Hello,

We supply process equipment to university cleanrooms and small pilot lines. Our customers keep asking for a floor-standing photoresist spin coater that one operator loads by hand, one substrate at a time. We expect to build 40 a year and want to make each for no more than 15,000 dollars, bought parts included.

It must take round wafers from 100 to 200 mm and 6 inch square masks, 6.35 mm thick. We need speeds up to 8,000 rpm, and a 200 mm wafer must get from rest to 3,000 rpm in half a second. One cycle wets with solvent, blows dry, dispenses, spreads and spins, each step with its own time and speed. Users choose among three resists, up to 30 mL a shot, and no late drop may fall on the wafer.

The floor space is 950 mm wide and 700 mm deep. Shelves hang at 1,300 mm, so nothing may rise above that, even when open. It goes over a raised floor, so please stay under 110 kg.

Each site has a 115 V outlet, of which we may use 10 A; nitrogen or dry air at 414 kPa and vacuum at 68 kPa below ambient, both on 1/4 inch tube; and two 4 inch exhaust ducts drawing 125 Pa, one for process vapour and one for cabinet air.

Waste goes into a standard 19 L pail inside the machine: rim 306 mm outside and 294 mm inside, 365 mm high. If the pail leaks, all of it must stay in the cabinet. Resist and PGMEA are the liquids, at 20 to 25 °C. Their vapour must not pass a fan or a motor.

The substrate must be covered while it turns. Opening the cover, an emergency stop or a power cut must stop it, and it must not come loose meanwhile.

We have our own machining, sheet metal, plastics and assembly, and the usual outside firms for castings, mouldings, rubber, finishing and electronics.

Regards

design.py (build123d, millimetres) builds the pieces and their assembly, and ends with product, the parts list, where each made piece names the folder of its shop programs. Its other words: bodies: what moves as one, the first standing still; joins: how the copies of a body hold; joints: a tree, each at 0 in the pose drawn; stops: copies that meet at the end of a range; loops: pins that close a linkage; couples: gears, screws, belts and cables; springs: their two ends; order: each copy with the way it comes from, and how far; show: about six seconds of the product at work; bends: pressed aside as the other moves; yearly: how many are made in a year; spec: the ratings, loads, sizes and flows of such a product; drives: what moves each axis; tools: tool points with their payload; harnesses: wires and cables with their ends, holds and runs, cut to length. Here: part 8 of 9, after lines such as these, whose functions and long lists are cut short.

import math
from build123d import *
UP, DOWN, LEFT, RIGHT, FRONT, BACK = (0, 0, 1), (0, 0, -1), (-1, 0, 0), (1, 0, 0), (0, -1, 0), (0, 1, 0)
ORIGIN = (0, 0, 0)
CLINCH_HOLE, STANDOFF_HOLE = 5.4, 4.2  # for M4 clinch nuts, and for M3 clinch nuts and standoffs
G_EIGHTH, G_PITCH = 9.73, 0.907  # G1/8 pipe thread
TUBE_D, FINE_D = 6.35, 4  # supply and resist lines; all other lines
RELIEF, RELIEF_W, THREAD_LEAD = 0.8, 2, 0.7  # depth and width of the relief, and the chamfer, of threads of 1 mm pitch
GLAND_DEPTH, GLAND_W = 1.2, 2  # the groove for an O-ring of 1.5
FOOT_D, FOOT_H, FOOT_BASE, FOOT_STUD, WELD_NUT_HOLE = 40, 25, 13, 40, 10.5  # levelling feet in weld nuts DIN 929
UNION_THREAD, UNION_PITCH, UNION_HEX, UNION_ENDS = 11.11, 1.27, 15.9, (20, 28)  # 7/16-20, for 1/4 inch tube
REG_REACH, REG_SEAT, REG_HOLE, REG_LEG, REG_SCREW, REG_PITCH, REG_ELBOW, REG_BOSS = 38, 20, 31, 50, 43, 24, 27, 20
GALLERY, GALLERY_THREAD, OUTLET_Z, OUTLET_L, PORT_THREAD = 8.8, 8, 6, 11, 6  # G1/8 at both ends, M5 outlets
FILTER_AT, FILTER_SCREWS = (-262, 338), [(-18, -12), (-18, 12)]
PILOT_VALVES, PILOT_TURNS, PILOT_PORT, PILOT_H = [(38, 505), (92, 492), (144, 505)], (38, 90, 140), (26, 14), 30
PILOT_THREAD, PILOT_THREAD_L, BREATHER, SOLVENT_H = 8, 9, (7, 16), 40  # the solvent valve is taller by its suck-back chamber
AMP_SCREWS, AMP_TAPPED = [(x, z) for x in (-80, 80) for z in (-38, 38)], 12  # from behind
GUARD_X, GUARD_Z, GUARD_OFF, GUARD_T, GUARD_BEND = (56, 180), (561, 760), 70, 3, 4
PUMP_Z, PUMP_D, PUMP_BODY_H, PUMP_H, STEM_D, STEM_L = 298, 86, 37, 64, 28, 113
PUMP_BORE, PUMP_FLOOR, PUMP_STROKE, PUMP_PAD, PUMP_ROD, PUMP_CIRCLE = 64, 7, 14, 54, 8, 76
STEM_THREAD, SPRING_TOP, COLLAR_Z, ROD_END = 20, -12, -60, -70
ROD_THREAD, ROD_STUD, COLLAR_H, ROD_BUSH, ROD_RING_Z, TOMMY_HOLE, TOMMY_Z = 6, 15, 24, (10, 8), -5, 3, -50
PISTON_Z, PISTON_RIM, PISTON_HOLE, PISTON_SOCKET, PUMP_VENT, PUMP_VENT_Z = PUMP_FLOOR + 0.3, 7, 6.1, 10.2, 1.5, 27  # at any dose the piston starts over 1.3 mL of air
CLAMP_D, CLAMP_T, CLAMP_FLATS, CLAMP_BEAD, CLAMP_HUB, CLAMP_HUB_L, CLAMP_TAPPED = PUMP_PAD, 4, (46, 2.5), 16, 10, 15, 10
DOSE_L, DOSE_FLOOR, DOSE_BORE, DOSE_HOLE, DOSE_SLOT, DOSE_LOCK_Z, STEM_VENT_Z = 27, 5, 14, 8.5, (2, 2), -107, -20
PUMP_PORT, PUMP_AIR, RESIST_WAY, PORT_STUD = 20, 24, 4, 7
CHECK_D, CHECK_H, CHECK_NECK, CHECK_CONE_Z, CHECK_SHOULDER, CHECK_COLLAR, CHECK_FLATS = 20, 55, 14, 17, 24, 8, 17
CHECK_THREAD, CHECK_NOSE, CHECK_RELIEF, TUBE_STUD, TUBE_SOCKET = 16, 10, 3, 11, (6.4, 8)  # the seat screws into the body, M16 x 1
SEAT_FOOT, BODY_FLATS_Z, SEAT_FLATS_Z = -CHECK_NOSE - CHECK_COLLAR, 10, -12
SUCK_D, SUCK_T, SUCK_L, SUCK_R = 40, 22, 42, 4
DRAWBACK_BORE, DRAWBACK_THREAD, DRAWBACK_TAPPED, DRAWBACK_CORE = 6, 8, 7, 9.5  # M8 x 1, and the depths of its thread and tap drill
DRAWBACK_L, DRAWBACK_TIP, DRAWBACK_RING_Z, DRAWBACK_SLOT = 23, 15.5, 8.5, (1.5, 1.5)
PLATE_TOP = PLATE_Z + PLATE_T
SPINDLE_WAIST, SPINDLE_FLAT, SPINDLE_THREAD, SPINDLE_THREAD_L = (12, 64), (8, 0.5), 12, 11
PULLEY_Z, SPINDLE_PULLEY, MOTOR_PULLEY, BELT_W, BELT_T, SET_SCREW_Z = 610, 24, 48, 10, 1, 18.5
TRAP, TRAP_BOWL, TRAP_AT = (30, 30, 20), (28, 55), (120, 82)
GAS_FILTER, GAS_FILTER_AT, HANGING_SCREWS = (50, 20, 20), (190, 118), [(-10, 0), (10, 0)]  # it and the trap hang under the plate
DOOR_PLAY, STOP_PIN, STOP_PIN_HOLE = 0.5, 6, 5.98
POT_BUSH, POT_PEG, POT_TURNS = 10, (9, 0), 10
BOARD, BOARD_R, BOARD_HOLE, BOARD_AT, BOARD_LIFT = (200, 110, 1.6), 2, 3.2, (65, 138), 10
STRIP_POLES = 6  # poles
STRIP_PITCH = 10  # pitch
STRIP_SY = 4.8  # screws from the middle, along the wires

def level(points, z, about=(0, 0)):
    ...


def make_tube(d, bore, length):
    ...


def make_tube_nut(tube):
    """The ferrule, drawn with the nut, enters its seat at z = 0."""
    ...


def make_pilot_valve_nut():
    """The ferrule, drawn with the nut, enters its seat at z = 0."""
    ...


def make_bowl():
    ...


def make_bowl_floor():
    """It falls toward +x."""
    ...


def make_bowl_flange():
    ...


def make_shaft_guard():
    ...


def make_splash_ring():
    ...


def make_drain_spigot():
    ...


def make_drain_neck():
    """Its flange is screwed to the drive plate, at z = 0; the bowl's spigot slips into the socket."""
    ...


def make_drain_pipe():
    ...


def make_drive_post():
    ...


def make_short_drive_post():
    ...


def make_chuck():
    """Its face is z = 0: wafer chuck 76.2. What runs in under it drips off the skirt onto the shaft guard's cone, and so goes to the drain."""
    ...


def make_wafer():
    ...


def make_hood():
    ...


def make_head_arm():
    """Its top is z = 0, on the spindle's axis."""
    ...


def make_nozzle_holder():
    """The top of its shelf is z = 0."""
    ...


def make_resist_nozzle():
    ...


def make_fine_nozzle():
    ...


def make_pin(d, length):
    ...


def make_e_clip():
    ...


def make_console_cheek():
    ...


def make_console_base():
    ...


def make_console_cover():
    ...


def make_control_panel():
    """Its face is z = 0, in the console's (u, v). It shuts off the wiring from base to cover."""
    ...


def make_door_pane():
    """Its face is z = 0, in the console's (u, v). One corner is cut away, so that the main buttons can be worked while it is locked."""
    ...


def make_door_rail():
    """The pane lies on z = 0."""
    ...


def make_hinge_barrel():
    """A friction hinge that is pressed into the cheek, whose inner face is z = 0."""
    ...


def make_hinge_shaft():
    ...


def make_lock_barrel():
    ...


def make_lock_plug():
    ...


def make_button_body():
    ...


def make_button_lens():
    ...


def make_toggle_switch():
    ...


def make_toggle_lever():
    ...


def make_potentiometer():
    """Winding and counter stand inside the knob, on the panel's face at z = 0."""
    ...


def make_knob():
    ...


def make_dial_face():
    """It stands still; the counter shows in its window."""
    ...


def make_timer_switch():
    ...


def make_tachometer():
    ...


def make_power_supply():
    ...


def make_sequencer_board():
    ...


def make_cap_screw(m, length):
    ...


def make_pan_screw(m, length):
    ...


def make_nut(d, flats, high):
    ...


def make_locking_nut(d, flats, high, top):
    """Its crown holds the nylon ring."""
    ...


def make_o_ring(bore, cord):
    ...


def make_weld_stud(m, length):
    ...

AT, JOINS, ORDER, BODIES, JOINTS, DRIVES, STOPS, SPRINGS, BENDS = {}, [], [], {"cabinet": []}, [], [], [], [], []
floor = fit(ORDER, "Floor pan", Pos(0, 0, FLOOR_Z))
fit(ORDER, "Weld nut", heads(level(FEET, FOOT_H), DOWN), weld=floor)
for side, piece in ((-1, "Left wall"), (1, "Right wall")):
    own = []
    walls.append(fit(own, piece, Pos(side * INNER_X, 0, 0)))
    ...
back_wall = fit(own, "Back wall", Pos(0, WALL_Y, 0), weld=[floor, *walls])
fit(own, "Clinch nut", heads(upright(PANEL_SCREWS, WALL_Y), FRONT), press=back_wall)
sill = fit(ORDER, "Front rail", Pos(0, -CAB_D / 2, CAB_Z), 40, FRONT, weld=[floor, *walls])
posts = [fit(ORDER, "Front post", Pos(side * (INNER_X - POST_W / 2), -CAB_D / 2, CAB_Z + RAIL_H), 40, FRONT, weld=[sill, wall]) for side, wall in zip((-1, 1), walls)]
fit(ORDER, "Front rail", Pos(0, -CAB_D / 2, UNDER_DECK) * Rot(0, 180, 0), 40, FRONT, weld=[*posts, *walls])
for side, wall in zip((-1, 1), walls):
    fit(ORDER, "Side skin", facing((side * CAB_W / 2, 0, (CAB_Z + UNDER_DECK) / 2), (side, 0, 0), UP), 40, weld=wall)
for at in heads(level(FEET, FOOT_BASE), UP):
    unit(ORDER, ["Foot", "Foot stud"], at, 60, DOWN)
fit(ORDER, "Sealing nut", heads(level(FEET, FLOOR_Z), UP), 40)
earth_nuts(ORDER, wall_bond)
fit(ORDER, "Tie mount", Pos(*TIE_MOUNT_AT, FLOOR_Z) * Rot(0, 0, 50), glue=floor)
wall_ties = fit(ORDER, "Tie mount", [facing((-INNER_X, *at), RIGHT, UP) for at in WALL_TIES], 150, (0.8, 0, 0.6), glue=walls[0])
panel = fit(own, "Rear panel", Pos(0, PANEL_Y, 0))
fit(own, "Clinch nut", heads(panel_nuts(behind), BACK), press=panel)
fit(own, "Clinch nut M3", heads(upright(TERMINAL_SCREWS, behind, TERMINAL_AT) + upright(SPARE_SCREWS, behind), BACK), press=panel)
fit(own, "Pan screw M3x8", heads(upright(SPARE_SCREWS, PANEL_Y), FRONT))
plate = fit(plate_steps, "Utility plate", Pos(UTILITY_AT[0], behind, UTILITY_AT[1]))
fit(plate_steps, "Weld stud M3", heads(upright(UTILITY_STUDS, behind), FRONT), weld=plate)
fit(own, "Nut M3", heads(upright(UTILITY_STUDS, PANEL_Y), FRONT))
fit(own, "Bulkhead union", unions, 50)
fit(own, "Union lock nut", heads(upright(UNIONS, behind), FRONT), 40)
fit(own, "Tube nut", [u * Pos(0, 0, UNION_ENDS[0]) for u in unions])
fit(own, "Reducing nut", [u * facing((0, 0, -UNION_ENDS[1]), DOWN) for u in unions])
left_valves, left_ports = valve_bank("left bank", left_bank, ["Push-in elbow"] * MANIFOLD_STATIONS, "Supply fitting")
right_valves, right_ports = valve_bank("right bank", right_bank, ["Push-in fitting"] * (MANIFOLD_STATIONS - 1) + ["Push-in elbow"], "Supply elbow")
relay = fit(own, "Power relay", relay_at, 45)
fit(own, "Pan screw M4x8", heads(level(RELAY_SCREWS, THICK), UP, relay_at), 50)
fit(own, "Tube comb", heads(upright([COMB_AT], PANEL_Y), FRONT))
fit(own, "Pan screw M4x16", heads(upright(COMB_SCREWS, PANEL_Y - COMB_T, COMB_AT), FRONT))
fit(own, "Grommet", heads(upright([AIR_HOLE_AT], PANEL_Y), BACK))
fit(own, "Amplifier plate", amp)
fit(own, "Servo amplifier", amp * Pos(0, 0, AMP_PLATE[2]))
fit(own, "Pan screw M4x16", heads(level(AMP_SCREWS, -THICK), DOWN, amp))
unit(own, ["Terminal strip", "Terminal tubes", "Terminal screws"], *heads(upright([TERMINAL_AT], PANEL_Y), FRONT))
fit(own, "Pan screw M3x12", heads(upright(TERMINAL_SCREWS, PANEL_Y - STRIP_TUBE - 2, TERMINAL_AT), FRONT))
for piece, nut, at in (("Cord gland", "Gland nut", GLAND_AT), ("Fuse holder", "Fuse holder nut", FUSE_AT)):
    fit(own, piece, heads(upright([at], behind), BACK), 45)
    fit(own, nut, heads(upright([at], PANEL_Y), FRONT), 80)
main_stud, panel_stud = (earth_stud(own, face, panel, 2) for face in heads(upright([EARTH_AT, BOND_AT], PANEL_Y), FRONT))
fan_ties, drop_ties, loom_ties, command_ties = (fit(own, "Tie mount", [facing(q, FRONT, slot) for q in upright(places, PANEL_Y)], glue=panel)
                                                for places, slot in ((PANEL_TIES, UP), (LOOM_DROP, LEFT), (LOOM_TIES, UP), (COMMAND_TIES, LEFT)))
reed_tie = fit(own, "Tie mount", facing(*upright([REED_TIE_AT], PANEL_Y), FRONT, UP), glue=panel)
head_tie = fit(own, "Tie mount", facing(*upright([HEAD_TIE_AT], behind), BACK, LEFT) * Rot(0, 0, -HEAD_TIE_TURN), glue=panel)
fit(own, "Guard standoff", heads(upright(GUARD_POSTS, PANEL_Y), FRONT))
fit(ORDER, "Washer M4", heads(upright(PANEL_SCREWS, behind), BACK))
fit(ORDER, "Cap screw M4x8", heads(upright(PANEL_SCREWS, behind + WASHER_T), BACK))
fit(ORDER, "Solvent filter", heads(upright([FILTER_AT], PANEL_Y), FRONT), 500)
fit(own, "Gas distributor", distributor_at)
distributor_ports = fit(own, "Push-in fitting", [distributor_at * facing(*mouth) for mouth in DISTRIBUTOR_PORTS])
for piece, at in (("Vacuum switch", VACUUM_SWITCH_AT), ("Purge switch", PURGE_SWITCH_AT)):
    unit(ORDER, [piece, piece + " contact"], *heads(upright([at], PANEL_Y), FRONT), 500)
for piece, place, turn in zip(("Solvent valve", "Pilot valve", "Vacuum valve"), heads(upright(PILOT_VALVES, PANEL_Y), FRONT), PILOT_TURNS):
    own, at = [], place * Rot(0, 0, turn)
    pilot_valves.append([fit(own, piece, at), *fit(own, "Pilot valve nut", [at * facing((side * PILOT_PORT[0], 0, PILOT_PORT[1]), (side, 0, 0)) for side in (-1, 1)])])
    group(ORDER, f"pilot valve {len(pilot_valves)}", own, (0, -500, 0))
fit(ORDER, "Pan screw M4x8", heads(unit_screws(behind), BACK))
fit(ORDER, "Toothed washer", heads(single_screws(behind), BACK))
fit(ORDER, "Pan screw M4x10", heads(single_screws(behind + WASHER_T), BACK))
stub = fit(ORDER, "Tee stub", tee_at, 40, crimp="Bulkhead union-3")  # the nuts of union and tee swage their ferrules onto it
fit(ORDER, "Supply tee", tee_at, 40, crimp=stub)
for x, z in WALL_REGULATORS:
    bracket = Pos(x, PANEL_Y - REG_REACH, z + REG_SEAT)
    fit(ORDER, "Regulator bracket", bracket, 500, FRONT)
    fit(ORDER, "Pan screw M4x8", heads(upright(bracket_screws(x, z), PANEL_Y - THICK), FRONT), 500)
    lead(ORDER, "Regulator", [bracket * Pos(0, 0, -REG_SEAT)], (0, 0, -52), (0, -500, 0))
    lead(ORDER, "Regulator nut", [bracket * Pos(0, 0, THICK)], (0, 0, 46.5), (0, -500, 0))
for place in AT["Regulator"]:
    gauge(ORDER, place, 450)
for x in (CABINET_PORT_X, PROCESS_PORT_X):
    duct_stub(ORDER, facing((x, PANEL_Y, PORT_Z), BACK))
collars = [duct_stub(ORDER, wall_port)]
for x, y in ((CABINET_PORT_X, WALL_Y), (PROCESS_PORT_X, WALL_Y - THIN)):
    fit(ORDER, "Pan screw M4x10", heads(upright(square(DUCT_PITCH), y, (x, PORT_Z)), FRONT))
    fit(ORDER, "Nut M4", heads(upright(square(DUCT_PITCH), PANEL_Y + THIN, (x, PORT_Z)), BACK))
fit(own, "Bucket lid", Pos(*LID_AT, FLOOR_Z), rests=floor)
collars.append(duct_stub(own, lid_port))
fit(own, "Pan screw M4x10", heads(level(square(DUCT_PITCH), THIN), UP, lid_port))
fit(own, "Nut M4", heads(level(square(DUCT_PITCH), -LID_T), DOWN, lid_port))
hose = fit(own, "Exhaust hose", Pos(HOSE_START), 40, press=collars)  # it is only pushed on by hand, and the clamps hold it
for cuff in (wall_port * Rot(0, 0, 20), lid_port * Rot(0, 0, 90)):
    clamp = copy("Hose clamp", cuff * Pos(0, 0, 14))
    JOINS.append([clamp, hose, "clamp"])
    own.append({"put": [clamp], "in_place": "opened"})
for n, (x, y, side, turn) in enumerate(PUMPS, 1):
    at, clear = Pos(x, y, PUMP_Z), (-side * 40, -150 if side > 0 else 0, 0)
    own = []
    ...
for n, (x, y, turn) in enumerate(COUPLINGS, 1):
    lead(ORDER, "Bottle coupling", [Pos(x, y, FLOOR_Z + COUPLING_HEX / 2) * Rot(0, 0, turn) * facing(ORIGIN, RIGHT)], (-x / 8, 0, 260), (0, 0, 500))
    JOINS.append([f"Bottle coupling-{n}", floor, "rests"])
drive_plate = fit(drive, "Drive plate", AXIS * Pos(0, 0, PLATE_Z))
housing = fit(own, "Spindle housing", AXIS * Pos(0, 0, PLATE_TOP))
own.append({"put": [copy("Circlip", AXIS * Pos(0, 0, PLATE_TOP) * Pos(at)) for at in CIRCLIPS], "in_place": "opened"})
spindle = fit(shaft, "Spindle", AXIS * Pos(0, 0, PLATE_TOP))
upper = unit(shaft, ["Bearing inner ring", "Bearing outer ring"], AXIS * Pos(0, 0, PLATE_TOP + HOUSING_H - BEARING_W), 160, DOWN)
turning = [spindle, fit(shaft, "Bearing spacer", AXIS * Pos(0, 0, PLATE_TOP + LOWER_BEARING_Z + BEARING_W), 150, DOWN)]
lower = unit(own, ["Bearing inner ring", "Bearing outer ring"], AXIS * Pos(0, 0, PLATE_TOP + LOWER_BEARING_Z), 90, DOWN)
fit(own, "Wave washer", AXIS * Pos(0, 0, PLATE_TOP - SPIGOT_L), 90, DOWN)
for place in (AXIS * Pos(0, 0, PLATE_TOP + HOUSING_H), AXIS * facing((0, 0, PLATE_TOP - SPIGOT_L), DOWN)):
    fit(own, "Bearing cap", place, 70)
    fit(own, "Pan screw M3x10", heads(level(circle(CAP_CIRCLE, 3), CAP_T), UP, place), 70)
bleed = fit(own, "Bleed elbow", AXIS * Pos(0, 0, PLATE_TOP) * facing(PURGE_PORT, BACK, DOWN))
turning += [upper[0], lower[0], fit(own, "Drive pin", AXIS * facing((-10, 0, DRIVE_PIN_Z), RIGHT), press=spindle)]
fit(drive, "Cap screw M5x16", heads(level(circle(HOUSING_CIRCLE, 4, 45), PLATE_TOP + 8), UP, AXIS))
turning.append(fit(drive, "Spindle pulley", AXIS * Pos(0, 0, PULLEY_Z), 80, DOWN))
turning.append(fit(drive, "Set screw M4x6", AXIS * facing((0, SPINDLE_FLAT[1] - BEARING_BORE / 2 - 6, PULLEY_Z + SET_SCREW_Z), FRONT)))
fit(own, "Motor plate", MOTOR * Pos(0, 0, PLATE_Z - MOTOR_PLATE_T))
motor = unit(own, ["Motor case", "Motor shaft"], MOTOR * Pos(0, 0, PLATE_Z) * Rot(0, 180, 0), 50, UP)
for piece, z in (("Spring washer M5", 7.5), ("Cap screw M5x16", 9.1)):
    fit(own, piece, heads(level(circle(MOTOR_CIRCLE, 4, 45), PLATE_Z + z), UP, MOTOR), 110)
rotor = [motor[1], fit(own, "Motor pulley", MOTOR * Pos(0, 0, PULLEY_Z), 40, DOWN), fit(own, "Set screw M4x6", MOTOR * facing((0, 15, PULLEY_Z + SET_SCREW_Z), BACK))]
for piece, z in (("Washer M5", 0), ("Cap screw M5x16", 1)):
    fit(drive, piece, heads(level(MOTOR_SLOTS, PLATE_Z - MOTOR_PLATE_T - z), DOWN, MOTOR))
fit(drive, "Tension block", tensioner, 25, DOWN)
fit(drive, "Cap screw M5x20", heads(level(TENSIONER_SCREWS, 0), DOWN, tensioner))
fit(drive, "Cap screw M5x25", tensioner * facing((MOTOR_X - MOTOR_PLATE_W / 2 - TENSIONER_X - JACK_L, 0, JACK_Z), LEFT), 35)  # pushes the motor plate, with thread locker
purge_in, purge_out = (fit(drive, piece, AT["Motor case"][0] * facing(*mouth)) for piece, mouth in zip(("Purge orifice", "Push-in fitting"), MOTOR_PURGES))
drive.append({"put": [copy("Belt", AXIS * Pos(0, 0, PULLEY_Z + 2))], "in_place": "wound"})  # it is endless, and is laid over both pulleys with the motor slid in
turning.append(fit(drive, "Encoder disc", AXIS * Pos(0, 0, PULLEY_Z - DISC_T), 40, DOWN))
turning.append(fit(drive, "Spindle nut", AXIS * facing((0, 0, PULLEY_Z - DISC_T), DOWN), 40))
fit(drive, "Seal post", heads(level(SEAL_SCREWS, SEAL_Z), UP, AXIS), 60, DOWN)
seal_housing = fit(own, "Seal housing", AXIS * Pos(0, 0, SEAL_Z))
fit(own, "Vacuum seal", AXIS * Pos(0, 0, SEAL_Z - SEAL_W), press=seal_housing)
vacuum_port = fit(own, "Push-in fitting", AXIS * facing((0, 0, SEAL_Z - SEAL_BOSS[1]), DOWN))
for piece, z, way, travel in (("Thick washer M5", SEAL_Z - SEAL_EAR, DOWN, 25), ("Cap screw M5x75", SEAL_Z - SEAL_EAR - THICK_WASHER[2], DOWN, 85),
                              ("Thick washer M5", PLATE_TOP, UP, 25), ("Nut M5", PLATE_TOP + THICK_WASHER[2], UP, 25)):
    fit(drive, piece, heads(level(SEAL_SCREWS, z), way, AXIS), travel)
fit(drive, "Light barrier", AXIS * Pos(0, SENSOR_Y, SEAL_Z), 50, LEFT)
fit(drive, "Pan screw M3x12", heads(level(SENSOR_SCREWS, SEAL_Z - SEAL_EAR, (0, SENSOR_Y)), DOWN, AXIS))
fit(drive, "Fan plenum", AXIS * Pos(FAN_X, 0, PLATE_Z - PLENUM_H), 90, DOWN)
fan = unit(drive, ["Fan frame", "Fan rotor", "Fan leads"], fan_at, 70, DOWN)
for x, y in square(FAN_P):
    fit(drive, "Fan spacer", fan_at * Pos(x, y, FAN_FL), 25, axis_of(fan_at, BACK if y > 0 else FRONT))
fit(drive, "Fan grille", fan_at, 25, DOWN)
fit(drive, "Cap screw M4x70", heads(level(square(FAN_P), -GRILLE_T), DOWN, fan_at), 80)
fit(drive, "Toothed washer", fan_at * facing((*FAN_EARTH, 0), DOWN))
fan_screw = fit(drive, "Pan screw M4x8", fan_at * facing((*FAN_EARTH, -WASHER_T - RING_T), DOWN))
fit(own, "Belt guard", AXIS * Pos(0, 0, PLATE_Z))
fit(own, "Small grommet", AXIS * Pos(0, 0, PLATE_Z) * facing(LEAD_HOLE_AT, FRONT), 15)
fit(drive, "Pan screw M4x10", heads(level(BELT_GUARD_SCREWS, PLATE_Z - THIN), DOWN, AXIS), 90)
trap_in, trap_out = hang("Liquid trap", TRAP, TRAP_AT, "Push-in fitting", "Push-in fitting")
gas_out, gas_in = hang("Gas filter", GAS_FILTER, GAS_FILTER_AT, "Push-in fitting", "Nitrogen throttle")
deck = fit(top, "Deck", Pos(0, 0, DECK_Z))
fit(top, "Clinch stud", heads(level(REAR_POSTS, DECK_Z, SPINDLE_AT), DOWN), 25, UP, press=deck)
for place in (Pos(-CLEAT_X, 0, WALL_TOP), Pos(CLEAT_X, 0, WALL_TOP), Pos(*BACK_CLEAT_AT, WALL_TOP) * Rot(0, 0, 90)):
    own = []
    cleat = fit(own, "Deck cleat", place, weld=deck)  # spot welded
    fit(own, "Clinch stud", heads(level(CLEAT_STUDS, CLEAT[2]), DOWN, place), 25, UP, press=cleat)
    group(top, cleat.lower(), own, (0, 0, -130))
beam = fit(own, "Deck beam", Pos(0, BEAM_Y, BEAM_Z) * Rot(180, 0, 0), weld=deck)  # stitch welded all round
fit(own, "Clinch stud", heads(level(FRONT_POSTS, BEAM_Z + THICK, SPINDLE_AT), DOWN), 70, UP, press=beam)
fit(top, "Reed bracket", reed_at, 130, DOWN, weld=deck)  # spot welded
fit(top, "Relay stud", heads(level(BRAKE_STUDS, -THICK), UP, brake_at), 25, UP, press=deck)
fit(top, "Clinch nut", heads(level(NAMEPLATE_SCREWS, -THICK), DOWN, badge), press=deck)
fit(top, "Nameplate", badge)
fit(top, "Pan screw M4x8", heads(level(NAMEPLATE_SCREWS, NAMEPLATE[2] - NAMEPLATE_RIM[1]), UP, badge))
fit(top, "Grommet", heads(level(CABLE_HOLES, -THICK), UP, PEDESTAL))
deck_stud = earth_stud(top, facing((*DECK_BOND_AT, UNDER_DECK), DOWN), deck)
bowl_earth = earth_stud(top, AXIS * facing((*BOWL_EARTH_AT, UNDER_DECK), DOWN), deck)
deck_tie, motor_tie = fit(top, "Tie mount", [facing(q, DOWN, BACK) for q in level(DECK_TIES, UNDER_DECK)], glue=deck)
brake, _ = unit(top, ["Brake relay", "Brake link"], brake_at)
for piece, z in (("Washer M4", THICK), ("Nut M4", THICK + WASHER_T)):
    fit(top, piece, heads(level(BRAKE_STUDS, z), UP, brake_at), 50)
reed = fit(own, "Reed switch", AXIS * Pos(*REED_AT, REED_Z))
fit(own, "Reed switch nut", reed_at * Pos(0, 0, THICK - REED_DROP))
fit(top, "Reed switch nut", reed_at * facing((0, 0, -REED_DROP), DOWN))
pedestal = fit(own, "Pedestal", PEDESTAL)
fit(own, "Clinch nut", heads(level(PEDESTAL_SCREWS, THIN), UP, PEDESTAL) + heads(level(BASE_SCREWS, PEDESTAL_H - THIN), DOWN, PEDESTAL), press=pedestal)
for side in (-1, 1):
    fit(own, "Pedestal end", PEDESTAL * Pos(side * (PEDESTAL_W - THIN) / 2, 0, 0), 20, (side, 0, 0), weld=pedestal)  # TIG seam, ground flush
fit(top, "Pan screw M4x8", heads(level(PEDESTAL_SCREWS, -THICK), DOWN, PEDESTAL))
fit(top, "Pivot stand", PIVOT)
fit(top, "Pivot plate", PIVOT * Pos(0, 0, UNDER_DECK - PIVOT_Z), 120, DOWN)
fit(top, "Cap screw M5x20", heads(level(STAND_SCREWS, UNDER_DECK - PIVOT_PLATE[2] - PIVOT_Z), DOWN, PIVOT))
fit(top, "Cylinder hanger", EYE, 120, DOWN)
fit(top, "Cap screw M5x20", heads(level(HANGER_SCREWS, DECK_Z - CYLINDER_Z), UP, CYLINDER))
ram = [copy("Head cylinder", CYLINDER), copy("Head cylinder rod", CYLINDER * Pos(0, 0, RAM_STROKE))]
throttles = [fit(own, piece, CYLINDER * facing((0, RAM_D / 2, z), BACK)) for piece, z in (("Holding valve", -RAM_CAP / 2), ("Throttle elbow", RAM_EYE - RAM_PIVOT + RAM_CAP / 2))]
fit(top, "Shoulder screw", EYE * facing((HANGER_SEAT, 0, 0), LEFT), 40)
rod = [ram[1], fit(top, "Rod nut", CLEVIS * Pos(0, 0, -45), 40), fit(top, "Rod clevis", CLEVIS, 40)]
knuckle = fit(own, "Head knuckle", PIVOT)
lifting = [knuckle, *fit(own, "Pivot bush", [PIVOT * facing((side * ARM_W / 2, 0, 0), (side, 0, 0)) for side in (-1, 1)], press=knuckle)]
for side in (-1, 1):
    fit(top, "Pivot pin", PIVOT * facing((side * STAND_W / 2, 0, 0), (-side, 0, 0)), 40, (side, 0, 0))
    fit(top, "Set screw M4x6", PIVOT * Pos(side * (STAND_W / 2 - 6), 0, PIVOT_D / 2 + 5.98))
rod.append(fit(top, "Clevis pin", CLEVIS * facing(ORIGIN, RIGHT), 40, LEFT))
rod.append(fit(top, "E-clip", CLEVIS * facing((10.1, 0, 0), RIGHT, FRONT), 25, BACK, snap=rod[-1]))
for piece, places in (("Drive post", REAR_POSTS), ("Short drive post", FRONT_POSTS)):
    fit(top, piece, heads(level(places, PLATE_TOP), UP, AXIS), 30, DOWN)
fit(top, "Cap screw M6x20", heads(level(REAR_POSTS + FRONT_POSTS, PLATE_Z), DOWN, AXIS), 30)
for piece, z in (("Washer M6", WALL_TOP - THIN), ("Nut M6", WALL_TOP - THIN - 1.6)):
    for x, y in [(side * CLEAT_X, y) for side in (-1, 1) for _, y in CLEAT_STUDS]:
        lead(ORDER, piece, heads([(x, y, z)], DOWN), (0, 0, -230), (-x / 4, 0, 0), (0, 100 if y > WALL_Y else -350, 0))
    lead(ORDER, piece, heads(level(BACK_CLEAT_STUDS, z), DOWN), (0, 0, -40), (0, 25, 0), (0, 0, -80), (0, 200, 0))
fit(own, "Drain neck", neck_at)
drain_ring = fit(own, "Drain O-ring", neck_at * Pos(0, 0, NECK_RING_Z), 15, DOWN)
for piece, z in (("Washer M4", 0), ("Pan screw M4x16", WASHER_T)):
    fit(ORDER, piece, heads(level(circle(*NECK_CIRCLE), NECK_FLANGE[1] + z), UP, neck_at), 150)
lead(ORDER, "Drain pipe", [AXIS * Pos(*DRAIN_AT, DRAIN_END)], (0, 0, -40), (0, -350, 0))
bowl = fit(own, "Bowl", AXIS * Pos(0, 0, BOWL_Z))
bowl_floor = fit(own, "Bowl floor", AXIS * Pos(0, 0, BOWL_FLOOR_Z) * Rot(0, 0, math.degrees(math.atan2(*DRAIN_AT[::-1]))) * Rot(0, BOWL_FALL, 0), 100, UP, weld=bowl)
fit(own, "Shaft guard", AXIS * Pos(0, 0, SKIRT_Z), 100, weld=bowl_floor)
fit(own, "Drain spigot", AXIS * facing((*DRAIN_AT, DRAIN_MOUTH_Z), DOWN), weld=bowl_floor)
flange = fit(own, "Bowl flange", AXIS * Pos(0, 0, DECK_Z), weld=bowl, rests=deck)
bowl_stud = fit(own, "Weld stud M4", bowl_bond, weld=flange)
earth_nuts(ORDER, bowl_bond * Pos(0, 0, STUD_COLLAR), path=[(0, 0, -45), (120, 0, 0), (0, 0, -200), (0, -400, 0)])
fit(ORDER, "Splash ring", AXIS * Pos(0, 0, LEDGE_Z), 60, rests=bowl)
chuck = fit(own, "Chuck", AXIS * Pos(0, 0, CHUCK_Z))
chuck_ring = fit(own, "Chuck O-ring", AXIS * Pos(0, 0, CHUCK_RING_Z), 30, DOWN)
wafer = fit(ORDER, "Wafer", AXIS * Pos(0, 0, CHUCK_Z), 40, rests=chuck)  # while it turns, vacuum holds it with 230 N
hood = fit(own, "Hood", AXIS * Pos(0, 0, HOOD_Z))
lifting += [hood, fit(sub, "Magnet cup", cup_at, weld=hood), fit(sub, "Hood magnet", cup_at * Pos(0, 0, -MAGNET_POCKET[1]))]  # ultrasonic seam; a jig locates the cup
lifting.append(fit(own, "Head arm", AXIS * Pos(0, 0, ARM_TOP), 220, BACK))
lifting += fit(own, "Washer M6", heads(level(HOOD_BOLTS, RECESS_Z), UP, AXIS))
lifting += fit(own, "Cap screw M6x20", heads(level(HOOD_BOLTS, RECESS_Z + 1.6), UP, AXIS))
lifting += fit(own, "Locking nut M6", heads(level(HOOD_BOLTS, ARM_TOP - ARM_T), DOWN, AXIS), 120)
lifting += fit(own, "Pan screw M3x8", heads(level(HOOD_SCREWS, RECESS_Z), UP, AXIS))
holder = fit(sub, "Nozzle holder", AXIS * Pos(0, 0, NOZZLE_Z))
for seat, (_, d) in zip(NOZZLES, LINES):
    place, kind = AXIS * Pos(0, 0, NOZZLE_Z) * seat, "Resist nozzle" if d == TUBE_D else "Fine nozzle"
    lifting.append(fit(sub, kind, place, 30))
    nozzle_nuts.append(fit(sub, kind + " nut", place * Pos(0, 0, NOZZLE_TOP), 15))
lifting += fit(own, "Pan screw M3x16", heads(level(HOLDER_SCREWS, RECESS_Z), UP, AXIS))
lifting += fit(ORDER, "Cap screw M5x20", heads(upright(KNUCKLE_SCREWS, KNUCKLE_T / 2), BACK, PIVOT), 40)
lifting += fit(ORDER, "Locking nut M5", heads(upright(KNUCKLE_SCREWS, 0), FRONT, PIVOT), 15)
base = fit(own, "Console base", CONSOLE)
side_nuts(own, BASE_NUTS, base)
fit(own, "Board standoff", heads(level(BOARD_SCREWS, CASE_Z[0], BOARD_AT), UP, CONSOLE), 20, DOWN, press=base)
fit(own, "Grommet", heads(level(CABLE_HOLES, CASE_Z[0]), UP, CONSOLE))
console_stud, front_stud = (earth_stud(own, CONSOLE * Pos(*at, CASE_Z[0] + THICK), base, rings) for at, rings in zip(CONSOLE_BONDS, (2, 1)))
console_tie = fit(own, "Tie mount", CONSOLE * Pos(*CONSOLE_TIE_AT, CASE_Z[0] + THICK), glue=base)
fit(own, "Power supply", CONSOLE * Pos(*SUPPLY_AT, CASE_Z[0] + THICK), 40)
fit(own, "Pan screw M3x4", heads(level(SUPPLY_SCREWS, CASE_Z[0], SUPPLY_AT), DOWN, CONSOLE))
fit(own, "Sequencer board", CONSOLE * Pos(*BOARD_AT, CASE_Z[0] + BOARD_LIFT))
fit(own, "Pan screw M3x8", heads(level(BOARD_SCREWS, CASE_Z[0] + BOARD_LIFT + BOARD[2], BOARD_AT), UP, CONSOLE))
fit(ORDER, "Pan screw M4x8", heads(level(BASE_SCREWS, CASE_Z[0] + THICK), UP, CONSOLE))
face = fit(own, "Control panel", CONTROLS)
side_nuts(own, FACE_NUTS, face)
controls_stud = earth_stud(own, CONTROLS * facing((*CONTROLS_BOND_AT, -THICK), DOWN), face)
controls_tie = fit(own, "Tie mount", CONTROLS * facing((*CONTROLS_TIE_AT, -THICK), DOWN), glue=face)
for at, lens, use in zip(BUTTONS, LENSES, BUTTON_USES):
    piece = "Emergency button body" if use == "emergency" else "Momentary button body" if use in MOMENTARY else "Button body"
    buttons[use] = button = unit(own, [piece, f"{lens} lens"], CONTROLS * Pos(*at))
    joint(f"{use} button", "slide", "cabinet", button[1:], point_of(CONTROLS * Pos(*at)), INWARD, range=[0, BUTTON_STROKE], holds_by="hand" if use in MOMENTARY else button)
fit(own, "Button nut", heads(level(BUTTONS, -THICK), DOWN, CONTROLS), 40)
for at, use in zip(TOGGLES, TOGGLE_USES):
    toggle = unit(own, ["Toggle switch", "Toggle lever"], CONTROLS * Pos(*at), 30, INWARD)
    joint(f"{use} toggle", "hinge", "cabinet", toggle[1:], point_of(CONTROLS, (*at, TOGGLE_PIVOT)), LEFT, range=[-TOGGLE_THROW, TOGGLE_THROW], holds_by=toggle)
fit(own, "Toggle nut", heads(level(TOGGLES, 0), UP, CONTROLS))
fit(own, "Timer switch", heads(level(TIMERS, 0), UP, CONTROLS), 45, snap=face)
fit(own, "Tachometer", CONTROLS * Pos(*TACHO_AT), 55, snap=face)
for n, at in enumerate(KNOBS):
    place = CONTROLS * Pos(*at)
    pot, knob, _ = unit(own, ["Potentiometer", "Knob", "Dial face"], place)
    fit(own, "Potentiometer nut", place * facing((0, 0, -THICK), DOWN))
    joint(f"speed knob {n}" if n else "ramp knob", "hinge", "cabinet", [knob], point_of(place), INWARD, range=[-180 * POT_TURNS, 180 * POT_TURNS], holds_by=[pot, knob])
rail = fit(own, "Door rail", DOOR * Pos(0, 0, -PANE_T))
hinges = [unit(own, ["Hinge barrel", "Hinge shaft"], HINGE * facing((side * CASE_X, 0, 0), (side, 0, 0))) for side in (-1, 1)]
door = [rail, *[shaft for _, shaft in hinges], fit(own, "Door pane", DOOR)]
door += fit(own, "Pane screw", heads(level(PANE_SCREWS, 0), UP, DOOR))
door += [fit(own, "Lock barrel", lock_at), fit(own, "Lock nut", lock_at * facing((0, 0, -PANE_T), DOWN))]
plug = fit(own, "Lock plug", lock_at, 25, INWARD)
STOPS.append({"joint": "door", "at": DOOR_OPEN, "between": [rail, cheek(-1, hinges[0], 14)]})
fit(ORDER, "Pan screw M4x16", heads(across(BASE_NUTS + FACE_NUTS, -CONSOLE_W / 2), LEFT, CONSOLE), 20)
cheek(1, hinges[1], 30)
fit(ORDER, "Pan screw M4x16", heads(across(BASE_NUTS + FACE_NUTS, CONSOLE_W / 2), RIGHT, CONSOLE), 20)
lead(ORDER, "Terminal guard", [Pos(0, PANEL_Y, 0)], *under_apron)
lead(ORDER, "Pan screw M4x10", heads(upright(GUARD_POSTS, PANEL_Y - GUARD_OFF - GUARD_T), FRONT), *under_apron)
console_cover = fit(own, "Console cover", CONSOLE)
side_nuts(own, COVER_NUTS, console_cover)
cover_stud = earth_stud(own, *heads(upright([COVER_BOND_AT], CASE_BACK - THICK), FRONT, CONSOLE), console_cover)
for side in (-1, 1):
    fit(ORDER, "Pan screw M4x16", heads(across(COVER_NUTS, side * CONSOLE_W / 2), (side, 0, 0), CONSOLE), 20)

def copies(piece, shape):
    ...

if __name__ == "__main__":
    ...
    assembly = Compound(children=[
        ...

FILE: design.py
        AT["E-clip"][0] * make_e_clip(),  # E-clip-1
        *copies("Drive post", make_drive_post()),  # Drive post
        *copies("Short drive post", make_short_drive_post()),  # Short drive post
        *copies("Cap screw M6x20", make_cap_screw(6, 20)),  # Cap screw M6x20
        *copies("Washer M6", make_tube(12, 6.4, 1.6)),  # Washer M6
        *copies("Nut M6", make_nut(6, 10, 5.2)),  # Nut M6
        AT["Bowl"][0] * make_bowl(),  # Bowl-1
        AT["Shaft guard"][0] * make_shaft_guard(),  # Shaft guard-1
        AT["Drain spigot"][0] * make_drain_spigot(),  # Drain spigot-1
        AT["Bowl floor"][0] * make_bowl_floor(),  # Bowl floor-1
        AT["Weld stud M4"][0] * make_weld_stud(4, 12),  # Weld stud M4-1
        AT["Bowl flange"][0] * make_bowl_flange(),  # Bowl flange-1
        AT["Drain neck"][0] * make_drain_neck(),  # Drain neck-1
        AT["Drain O-ring"][0] * make_o_ring(43, 2),  # Drain O-ring-1
        AT["Drain pipe"][0] * make_drain_pipe(),  # Drain pipe-1
        AT["Splash ring"][0] * make_splash_ring(),  # Splash ring-1
        AT["Chuck"][0] * make_chuck(),  # Chuck-1
        AT["Chuck O-ring"][0] * make_o_ring(11.5, 1.5),  # Chuck O-ring-1
        AT["Wafer"][0] * make_wafer(),  # Wafer-1
        AT["Hood"][0] * make_hood(),  # Hood-1
        AT["Head arm"][0] * make_head_arm(),  # Head arm-1
        *copies("Locking nut M6", make_locking_nut(6, 10, 5.2, 7)),  # Locking nut M6
        *copies("Pan screw M3x8", make_pan_screw(3, 8)),  # Pan screw M3x8
        AT["Nozzle holder"][0] * make_nozzle_holder(),  # Nozzle holder-1
        *copies("Resist nozzle", make_resist_nozzle()),  # Resist nozzle
        *copies("Fine nozzle", make_fine_nozzle()),  # Fine nozzle
        *copies("Resist nozzle nut", make_tube_nut(TUBE_D)),  # Resist nozzle nut
        *copies("Fine nozzle nut", make_pilot_valve_nut()),  # Fine nozzle nut
        *copies("Pan screw M3x16", make_pan_screw(3, 16)),  # Pan screw M3x16
        *copies("Cap screw M5x20", make_cap_screw(5, 20)),  # Cap screw M5x20
        *copies("Locking nut M5", make_locking_nut(5, 8, 4.7, 6.2)),  # Locking nut M5
        AT["Console base"][0] * make_console_base(),  # Console base-1
        *copies("Board standoff", make_tube(STANDOFF_HOLE, 3, BOARD_LIFT)),  # Board standoff
        AT["Power supply"][0] * make_power_supply(),  # Power supply-1
        *copies("Pan screw M3x4", make_pan_screw(3, 4)),  # Pan screw M3x4
        AT["Sequencer board"][0] * make_sequencer_board(),  # Sequencer board-1
        AT["Control panel"][0] * make_control_panel(),  # Control panel-1
        *copies("Button body", make_button_body()),  # Button body
        *copies("Momentary button body", make_button_body()),  # Momentary button body
        AT["Emergency button body"][0] * make_button_body(),  # Emergency button body-1
        *copies("Grey lens", make_button_lens()),  # Grey lens
        *copies("White lens", make_button_lens()),  # White lens
        AT["Red lens"][0] * make_button_lens(),  # Red lens-1
        AT["Start lens"][0] * make_button_lens(),  # Start lens-1
        AT["Emergency lens"][0] * make_button_lens(),  # Emergency lens-1
        AT["Orange lens"][0] * make_button_lens(),  # Orange lens-1
        *copies("Button nut", make_nut(16, 19, 2.5)),  # Button nut
        *copies("Toggle switch", make_toggle_switch()),  # Toggle switch
        *copies("Toggle lever", make_toggle_lever()),  # Toggle lever
        *copies("Toggle nut", make_nut(6, 9, 2)),  # Toggle nut
        *copies("Timer switch", make_timer_switch()),  # Timer switch
        AT["Tachometer"][0] * make_tachometer(),  # Tachometer-1
        *copies("Potentiometer", make_potentiometer()),  # Potentiometer
        *copies("Potentiometer nut", make_nut(POT_BUSH, 13, 2)),  # Potentiometer nut
        *copies("Knob", make_knob()),  # Knob
        *copies("Dial face", make_dial_face()),  # Dial face
        AT["Door rail"][0] * make_door_rail(),  # Door rail-1
        *copies("Hinge barrel", make_hinge_barrel()),  # Hinge barrel
        *copies("Hinge shaft", make_hinge_shaft()),  # Hinge shaft
        *copies("Door stop pin", make_pin(STOP_PIN, 20)),  # Door stop pin
        *copies("Pane screw", make_pan_screw(3, 10)),  # Pane screw
        AT["Door pane"][0] * make_door_pane(),  # Door pane-1
        AT["Lock barrel"][0] * make_lock_barrel(),  # Lock barrel-1
        AT["Lock nut"][0] * make_nut(16, 19, 2.5),  # Lock nut-1
        AT["Lock plug"][0] * make_lock_plug(),  # Lock plug-1
        *copies("Console cheek", make_console_cheek()),  # Console cheek
        AT["Console cover"][0] * make_console_cover(),  # Console cover-1
    ])

def made(material, finish, **more):
    return {"material": material, "finish": finish, **more}


def bought(name, finish=None, grams=None, material=None, **more):
    known = {"finish": finish, "grams": grams, "material": material}
    return {"bought": name, **{k: v for k, v in known.items() if v}, **more}


def thread(male, d, pitch, length, points=(ORIGIN,), way=UP):
    return [{"male": male, "d": d, "pitch": pitch, "from": list(q), "to": list(Vector(q) + Vector(way) * length)} for q in points]


def filter_threads(w, _, h):
    return thread(False, 4, 0.7, 7.2, level(HANGING_SCREWS, 0), DOWN) + [t for side in (-1, 1) for t in thread(False, 5, 0.8, PORT_THREAD, [(side * w / 2, 0, -h / 2)], (-side, 0, 0))]


CREAM, BLUE, GREY, BLACK_ANODISED = "#d3d8cf paint", "#2a86c4 paint", "#8d9299 paint", "#1c1c20 anodised aluminium"
STEEL, STAINLESS, ALUMINIUM, SHEET_ALUMINIUM = "steel DC01", "stainless steel 304", "aluminium 6061-T6", "aluminium 5052-H32"
LEVELLING_FOOT = "levelling foot, fixed base M8 x 40, base 40, 120 kg"
UNION = "bulkhead compression union for 1/4 in tube, 7/16-20"
GAUGE = "back-entry pressure gauge 40, 0 to 6 bar, G1/8"
SERVO = "AC servo motor 60 flange, 0.4 kW, 3000 rpm, 6000 at most, wound for 115 V drives, 4.1 A, with two M5 purge ports"
FAN = "mains axial fan 120 x 120 x 38, 115 V, 185 m3/h"
RAM = "round air cylinder 25 x 50, 295 N at 6 bar"
BRAKE_RELAY = "flanged power relay, 3 changeover poles 400 V 16 A, coil 24 V DC 1.9 W with diode, shrouded screw terminals for two wires, with jumper link"
POT = "ten-turn potentiometer in a knob 27 x 21, 10k, with three-digit counter, bush M10"
FRICTION_HINGE = "torque hinge insert 8 x 12, knurled, shaft 4, 0.5 N m"
BUTTON = "lit push button 16 mm, 25 x 19, alternate action, 24 V 3 A"
MOMENTARY_BUTTON = "lit push button 16 mm, 25 x 19, momentary, 24 V 3 A"
EMERGENCY_BUTTON = "latching stop button 16 mm, 25 x 19, with positive-opening break contact, 24 V 3 A"
TOGGLE = "miniature toggle switch, on-off-on, M6 bush, 125 V 5 A"
LOCK = "cam lock 16 x 8, cranked cam 43"
VACUUM_SWITCH = "adjustable vacuum switch, 10 to 90 kPa, 24 V 3 A"
PURGE_SWITCH = "adjustable pressure switch, 5 to 50 kPa, 24 V 3 A"
STRIP = "terminal strip, 6 poles, 4 mm2, 450 V, 32 A"
CLAMP_SCREWS = [((k - 2.5) * STRIP_PITCH, side * STRIP_SY, 5.65) for k in range(STRIP_POLES) for side in (-1, 1)]
SEAT_THREAD = thread(True, CHECK_THREAD, 1, CHECK_NOSE - RELIEF_W, way=DOWN)
BODY_THREAD = thread(False, CHECK_THREAD, 1, CHECK_NOSE - CHECK_RELIEF, [(0, 0, -CHECK_NOSE)])
VALVE_THREADS = thread(False, 4, 0.7, 8) + [t for side in (-1, 1) for t in thread(True, PILOT_THREAD, 1, PILOT_THREAD_L + 2, [(side * PILOT_PORT[0], 0, PILOT_PORT[1])], (-side, 0, 0))]
RESIST_NUT = bought("PFA compression nut 7/16-20 with ferrule, 1/4 in tube", "white plastic", 3, "PFA", threads=thread(False, UNION_THREAD, UNION_PITCH, 9, way=DOWN))
FINE_NUT = bought("PVDF compression nut M8x1 with ferrule, 4 mm tube", "grey plastic", 1.3, "PVDF", threads=thread(False, PILOT_THREAD, 1, PILOT_THREAD_L, way=DOWN))

PIECES = {
    "Floor pan": made(STEEL, CREAM),
    "Left wall": made(STEEL, CREAM),
    "Right wall": made(STEEL, CREAM),
    "Back wall": made(STEEL, CREAM),
    "Front rail": made(STEEL, CREAM),
    "Front post": made(STEEL, CREAM),
    "Side skin": made(STEEL, CREAM),
    "Rear panel": made(STEEL, CREAM),
    "Deck": made(STEEL, BLUE),
    "Deck cleat": made(STEEL, BLUE),
    "Deck beam": made(STEEL, BLUE),
    "Reed bracket": made(STEEL, BLUE),
    "Nameplate": made(ALUMINIUM, "#3a6d8c anodised aluminium"),
    "Duct flange": made(STAINLESS, "stainless steel"),
    "Duct collar": made(STAINLESS, "stainless steel"),
    "Tee stub": made("stainless steel 303", "stainless steel"),
    "Bucket lid": made("PP", "#ddd6bd plastic"),
    "Utility plate": made(SHEET_ALUMINIUM, BLACK_ANODISED),
    "Amplifier plate": made(SHEET_ALUMINIUM, "aluminium"),
    "Terminal guard": made("acrylic", "clear"),
    "Regulator bracket": made(STEEL, CREAM),
    "Valve manifold": made(ALUMINIUM, BLACK_ANODISED),
    "Gas distributor": made(ALUMINIUM, "aluminium"),
    "Left pump shelf": made(STAINLESS, "stainless steel"),
    "Right pump shelf": made(STAINLESS, "stainless steel"),
    "Pump body": made("stainless steel 303", "stainless steel", threads=thread(False, STEM_THREAD, 1, PUMP_FLOOR - GLAND_W, [(0, 0, GLAND_W)])),
    "Pump head": made("stainless steel 316", "#33372f plastic"),  # PTFE coated
    "Pump stem": made("stainless steel 303", "stainless steel", threads=thread(True, STEM_THREAD, 1, PISTON_Z - RELIEF_W, [(0, 0, RELIEF_W)]) + thread(False, STEM_THREAD, 1, STEM_L + ROD_END, [(0, 0, -STEM_L)])),
    "Pump piston": made(ALUMINIUM, "aluminium"),
    "Pump rod": made("stainless steel 303", "stainless steel", threads=thread(True, ROD_THREAD, 1, COLLAR_Z - RELIEF_W - ROD_END, [(0, 0, ROD_END)]) + thread(True, ROD_THREAD, 1, ROD_STUD - RELIEF_W, [(0, 0, PISTON_Z + RELIEF_W)])),
    "Diaphragm clamp": made("stainless steel 316", "stainless steel", threads=thread(False, ROD_THREAD, 1, CLAMP_TAPPED, [(0, 0, -CLAMP_HUB_L)])),
    "Pump spring": made(STAINLESS, "stainless steel"),
    "Spring collar": made("brass C360", "brass", threads=thread(False, ROD_THREAD, 1, COLLAR_H, way=DOWN)),
    "Dose screw": made("brass C360", "brass", threads=thread(True, STEM_THREAD, 1, DOSE_L, way=DOWN)),
    "Pump diaphragm": made("rubber FFKM", "white rubber"),
    "Check valve body": made("PCTFE", "white plastic", threads=BODY_THREAD + thread(True, G_EIGHTH, G_PITCH, PORT_STUD - RELIEF_W, [(0, 0, CHECK_SHOULDER + RELIEF_W)])),
    "Outlet valve body": made("PCTFE", "white plastic", threads=BODY_THREAD),
    "Inlet valve seat": made("PCTFE", "white plastic", threads=SEAT_THREAD + thread(True, UNION_THREAD, UNION_PITCH, TUBE_STUD - RELIEF_W, [(0, 0, SEAT_FOOT - TUBE_STUD)])),
    "Outlet valve seat": made("PCTFE", "white plastic", threads=SEAT_THREAD + thread(True, G_EIGHTH, G_PITCH, PORT_STUD - RELIEF_W, [(0, 0, CHECK_SHOULDER - CHECK_H - PORT_STUD)])),
    "Check valve spring": made(STAINLESS, "stainless steel"),
    "Suck-back body": made("PTFE", "white plastic"),
    "Suck-back cylinder": made(ALUMINIUM, BLACK_ANODISED, threads=thread(False, DRAWBACK_THREAD, 1, DRAWBACK_TAPPED, [(0, 0, SUCK_L)], DOWN)),
    "Drawback screw": made("stainless steel 303", "stainless steel", threads=thread(True, DRAWBACK_THREAD, 1, DRAWBACK_L - DRAWBACK_TIP, [(0, 0, DRAWBACK_TIP)])),
    "Suck-back piston": made("acetal (POM)", "white plastic"),
    "Suck-back spring": made(STAINLESS, "stainless steel"),
    "Suck-back diaphragm": made("rubber FFKM", "white rubber"),
    "Suck-back plate": made(STAINLESS, "stainless steel"),
    "Spring seat": made(STAINLESS, "stainless steel"),
    "Bowl": made(STAINLESS, "stainless steel"),
    "Bowl flange": made(STAINLESS, "stainless steel"),
    "Shaft guard": made(STAINLESS, "stainless steel"),
    "Splash ring": made(STAINLESS, "stainless steel"),
    "Drain spigot": made(STAINLESS, "stainless steel"),
    "Bowl floor": made(STAINLESS, "stainless steel"),
    "Drain neck": made("PP", "#c4c5ae plastic"),
    "Drain pipe": made("PP", "#c4c5ae plastic"),
    "Fan plenum": made("PP", "white plastic"),
    "Drive plate": made(ALUMINIUM, "aluminium"),
    "Drive post": made(ALUMINIUM, "aluminium"),
    "Short drive post": made(ALUMINIUM, "aluminium"),
    "Spindle housing": made(ALUMINIUM, "aluminium"),
    "Bearing cap": made(ALUMINIUM, "aluminium"),
    "Spindle": made("stainless steel 420", "stainless steel", threads=thread(True, SPINDLE_THREAD, 1, SPINDLE_THREAD_L, [(0, 0, PULLEY_Z - PLATE_TOP)], DOWN)),
    "Bearing spacer": made("stainless steel 303", "stainless steel"),
    "Spindle pulley": made(ALUMINIUM, "aluminium"),
    "Motor pulley": made(ALUMINIUM, "aluminium"),
    "Motor plate": made(ALUMINIUM, "aluminium"),
    "Tension block": made(ALUMINIUM, "aluminium"),
    "Belt guard": made(SHEET_ALUMINIUM, "aluminium"),
    "Encoder disc": made(STAINLESS, "stainless steel"),
    "Seal housing": made(ALUMINIUM, "aluminium"),
    "Seal post": made(ALUMINIUM, "aluminium"),
    "Chuck": made(ALUMINIUM, "dark grey anodised aluminium"),
    "Hood": made("PP", "#e9e6e0 plastic"),
    "Magnet cup": made("PP", "#e9e6e0 plastic"),
    "Head arm": made(SHEET_ALUMINIUM, "aluminium"),
    "Nozzle holder": made("PP", "white plastic"),
    "Resist nozzle": made("PTFE", "white plastic"),
    "Fine nozzle": made("PTFE", "white plastic"),
    "Tube comb": made("PP", "white plastic"),
    "Pivot stand": made(ALUMINIUM, "aluminium"),
    "Pivot plate": made(ALUMINIUM, "aluminium"),
    "Head knuckle": made(ALUMINIUM, "aluminium"),
    "Pivot pin": made("stainless steel 303", "stainless steel"),
    "Cylinder hanger": made(ALUMINIUM, "aluminium"),
    "Pedestal": made(STEEL, BLUE),
    "Pedestal end": made(STEEL, BLUE),
    "Console cheek": made(ALUMINIUM, "#e4dfd6 paint"),
    "Console base": made(SHEET_ALUMINIUM, GREY),
    "Console cover": made(SHEET_ALUMINIUM, GREY),
    "Control panel": made(SHEET_ALUMINIUM, "#6b6552 paint"),
    "Door pane": made("acrylic", "#3a3338 clear"),
    "Door rail": made(ALUMINIUM, BLACK_ANODISED),
    "Sequencer board": made("FR4", "green"),

    "Foot": bought(LEVELLING_FOOT, "black plastic", 6.1, "pa6"),
    "Foot stud": bought(LEVELLING_FOOT, "zinc steel", 17, "zinc steel", threads=thread(True, 8, 1.25, FOOT_STUD)),
    "Weld nut": bought("hexagon weld nut M8, DIN 929", "steel", 6, "steel", threads=thread(False, 8, 1.25, 6.5, [(0, 0, -0.8)])),
    "Sealing nut": bought("sealing lock nut M8 with polyamide ring, 13 across flats, 8.5 high", "zinc steel", 6, "steel", threads=thread(False, 8, 1.25, 8.5)),
    "Tie mount": bought("self-adhesive cable tie mount 28 x 28", "#8a8a6a plastic", 2, "PA6"),
    "Exhaust hose": bought("wire-reinforced PVC duct hose 102, 600 long", "#cfc79c plastic", 380, "PVC", flexible=True),
    "Hose clamp": bought("worm-drive hose clip 90 to 110", "stainless steel", 35, STAINLESS, flexible=True),
    "Bulkhead union": bought(UNION + ", body", "stainless steel", 33, "stainless steel 316", threads=thread(True, UNION_THREAD, UNION_PITCH, UNION_ENDS[1], way=DOWN) + thread(True, UNION_THREAD, UNION_PITCH, UNION_ENDS[0] - 6, [(0, 0, 6)])),
    "Union lock nut": bought("bulkhead lock nut 7/16-20", "stainless steel", 4, "stainless steel 316", threads=thread(False, UNION_THREAD, UNION_PITCH, 4)),
    "Tube nut": bought("compression nut 7/16-20 with ferrules, 1/4 in tube", "stainless steel", 9, "stainless steel 316", threads=thread(False, UNION_THREAD, UNION_PITCH, 9, way=DOWN)),
    "Reducing nut": bought("compression nut 7/16-20 with reducing ferrules, 4 mm tube", "stainless steel", 10, "stainless steel 316", threads=thread(False, UNION_THREAD, UNION_PITCH, 9, way=DOWN)),
    "Supply tee": bought("compression tee with gripper nuts for 1/4 in tube, 10 bar", "#eee6d8 plastic", 18, "PP"),
    "Regulator": bought("miniature pressure regulator 0 to 7 bar, M30 neck, with two push-in elbows", "black plastic", 150, "zinc and acetal", threads=thread(True, 30, 1.5, 12, [(0, 0, REG_SEAT)]) + thread(False, G_EIGHTH, G_PITCH, 11, [(0, -REG_BOSS, 0)], BACK)),
    "Regulator nut": bought("panel nut M30x1.5", "black plastic", 3, "acetal (POM)", threads=thread(False, 30, 1.5, 7)),
    "Gauge stem": bought(GAUGE, "brass", 23, "brass", threads=thread(True, G_EIGHTH, G_PITCH, 8, way=DOWN)),
    "Gauge case": bought(GAUGE, "black paint", 47, "mild steel S235"),
    "Gauge dial": bought(GAUGE, "white paint", 1.5, "aluminium"),
    "Gauge pointer": bought(GAUGE, "black paint", 0.15, "aluminium"),
    "Solenoid valve": bought("miniature solenoid valve 3/2, 15 wide, closed at rest, for a manifold, with gasket and leads, 24 V 1 W", "black plastic", 36, "PPS and steel"),
    "Supply fitting": bought("push-in pneumatic fitting G1/8, 4 mm tube, straight, short thread, 10 bar", "nickel", 10, "brass", threads=thread(True, G_EIGHTH, G_PITCH, 4, way=DOWN)),
    "Supply elbow": bought("brass elbow fitting G1/8 for 4 mm tube, 10 bar", "nickel", 16, "brass", threads=thread(True, G_EIGHTH, G_PITCH, 4, way=DOWN)),
    "Gallery plug": bought("sealing plug G1/8, 13 across flats", "nickel", 7, "brass", threads=thread(True, G_EIGHTH, G_PITCH, 4, way=DOWN)),
    "Power relay": bought("flanged power relay, 2 poles 250 V 25 A, coil 24 V DC 1.9 W with diode, shrouded screw terminals for two wires", "dark grey plastic", 120, "PBT"),
    "Solvent filter": bought("in-line solvent filter 0.2 um, compression ends for 4 mm tube", "stainless steel", 340, "stainless steel 316", threads=thread(False, 4, 0.7, 9, level(FILTER_SCREWS, 0))),
    "Vacuum switch": bought(VACUUM_SWITCH, "light grey plastic", 30, "PC", threads=thread(False, 4, 0.7, 8)),
    "Vacuum switch contact": bought(VACUUM_SWITCH, "#a8322d plastic", 7, "bakelite"),
    "Purge switch": bought(PURGE_SWITCH, "light grey plastic", 30, "PC", threads=thread(False, 4, 0.7, 8)),
    "Purge switch contact": bought(PURGE_SWITCH, "#a8322d plastic", 7, "bakelite"),
    "Push-in elbow": bought("brass elbow fitting M5 for 4 mm tube, 10 bar", "nickel", 12, "brass", threads=thread(True, 5, 0.8, 4, way=DOWN)),
    "Throttle elbow": bought("one-way throttle elbow G1/8 for 4 mm tube, 10 bar", "nickel", 18, "brass", threads=thread(True, G_EIGHTH, G_PITCH, 4, way=DOWN)),
    "Holding valve": bought("pilot-operated check valve with one-way throttle, G1/8, both ports for 4 mm tube, 10 bar", "nickel", 28, "brass", threads=thread(True, G_EIGHTH, G_PITCH, 4, way=DOWN)),
    "Pump throttle": bought("dual throttle for low flows, M5, straight, meter-in and meter-out, 4 mm tube, 10 bar", "nickel", 20, "brass", threads=thread(True, 5, 0.8, 4, way=DOWN)),
    "Suck-back throttle": bought("dual throttle elbow for low flows, M5, meter-in and meter-out, 4 mm tube, 10 bar", "nickel", 14, "brass", threads=thread(True, 5, 0.8, 4, way=DOWN)),
    "Purge orifice": bought("push-in orifice fitting M5, 4 mm tube, straight, orifice 1.0, 10 bar", "nickel", 7.8, "brass", threads=thread(True, 5, 0.8, 4, way=DOWN)),
    "Bleed elbow": bought("orifice elbow fitting M5 for 4 mm tube, orifice 0.4, 10 bar", "nickel", 12, "brass", threads=thread(True, 5, 0.8, 4, way=DOWN)),
    "Nitrogen throttle": bought("needle throttle elbow M5 for 4 mm tube, oil-free, 0 to 40 L/min, 10 bar", "nickel", 12, "brass", threads=thread(True, 5, 0.8, 4, way=DOWN)),
    "Gas filter": bought("clean gas filter 0.01 um, 50 x 20 x 20, M5 ports, 10 bar", "aluminium", 45, "aluminium", threads=filter_threads(*GAS_FILTER)),
    "Liquid trap": bought("vacuum liquid separator with a 25 mL solvent-proof bowl, M5 ports", "light grey plastic", 50, "PP", threads=filter_threads(*TRAP)),
    "Pilot valve": bought("air-piloted diaphragm valve 2/2, closed at rest, PTFE lined, 28 across, for 4 mm tube", "#2fb0d8 paint", 48, "aluminium", threads=VALVE_THREADS),
    "Solvent valve": bought("air-piloted diaphragm valve 2/2 with adjustable suck-back, closed at rest, PTFE lined, 28 across, for 4 mm tube", "#2fb0d8 paint", 60, "aluminium", threads=VALVE_THREADS),
    "Vacuum valve": bought("air-piloted vacuum valve 3/2, open at rest, with breather, 28 across, for 4 mm tube", "#2fb0d8 paint", 49, "aluminium", threads=VALVE_THREADS),
    "Pilot valve nut": FINE_NUT,
    "Fine nozzle nut": FINE_NUT,
    "Servo amplifier": bought("brushless servo amplifier, 115 V AC supply, 25 A peak, 187 x 108 x 62", "black paint", 1140, "aluminium", threads=thread(False, 4, 0.7, AMP_TAPPED, level(AMP_SCREWS, 0))),
    "Guard standoff": bought("male-female hexagon standoff M4 x 70 + 6", "nickel", 24, "brass", threads=thread(True, 4, 0.7, 6, way=DOWN) + thread(False, 4, 0.7, 10, [(0, 0, GUARD_OFF)], DOWN)),
    "Terminal strip": bought(STRIP, "white plastic", 9.1, "pa6"),
    "Terminal tubes": bought(STRIP, "brass", 10.2, "brass", threads=thread(False, 3, 0.5, 0.625, CLAMP_SCREWS)),
    "Terminal screws": bought(STRIP, "zinc steel", 3.9, "zinc steel", threads=thread(True, 3, 0.5, 6.25, CLAMP_SCREWS)),
    "Cord gland": bought("GLAND M16", "black plastic"),
    "Gland nut": bought("hex lock nut M16x1.5, 19 across flats, 2.8 high", "nickel", 3, "brass", threads=thread(False, 16, 1.5, 2.8)),
    "Fuse holder": bought("panel fuse holder 5 x 20 with fuse T 8 A 250 V", "black plastic", 8, "bakelite", threads=thread(True, 12, 1, 10, way=DOWN)),
    "Fuse holder nut": bought("hex lock nut M12x1, 15 across flats, 2.5 high", "nickel", 2, "brass", threads=thread(False, 12, 1, 2.5)),
    "Push-in fitting": bought("push-in pneumatic fitting M5, 4 mm tube, straight, 10 bar", "nickel", 7.7, "brass", threads=thread(True, 5, 0.8, 4, way=DOWN)),
    "Check ball": bought("alumina ball 8, grade 25", "white ceramic", 1.05, "alumina"),
    "Pick-up nut": RESIST_NUT,
    "Resist nozzle nut": RESIST_NUT,
    "Liquid fitting": bought("PFA compression fitting with taper thread R1/8, 1/4 in tube", "white plastic", 7, "PFA", threads=thread(True, G_EIGHTH, G_PITCH, 8, way=DOWN)),
    "Bottle coupling": bought("PFA compression union, 1/4 in tube", "white plastic", 8, "PFA"),
    "Piston O-ring": bought("ORING 59x2.5"),
    "Rod O-ring": bought("ORING 7.5x1.5"),
    "Stem O-ring": bought("ORING 18x1.5"),
    "Port O-ring": bought("ORING 5.5x1.5", material="rubber FFKM"),
    "Drain O-ring": bought("ORING 43x2", material="rubber EPDM"),
    "Rod bush": bought("wrapped composite bush 8 x 10 x 8", "tin-plated steel", 1.7, "mild steel strip with sintered bronze and PTFE lining"),
    "Dose lock screw": bought("set screw with nylon tip M4 x 4, socket 2", "black steel", 0.2, "steel, 45H", threads=thread(True, 4, 0.7, 3.4, [(0, 0, 0.6)])),
    "Circlip": bought("bore circlip DIN 472 32 x 1.2, groove 33.7 x 1.3", "blackened spring steel", 2.3, "spring steel", flexible=True),
    "Suck-back O-ring": bought("ORING 17x1.5"),
    "Drawback O-ring": bought("ORING 3.5x1.5"),
    "Chuck O-ring": bought("ORING 11.5x1.5", material="rubber FKM"),
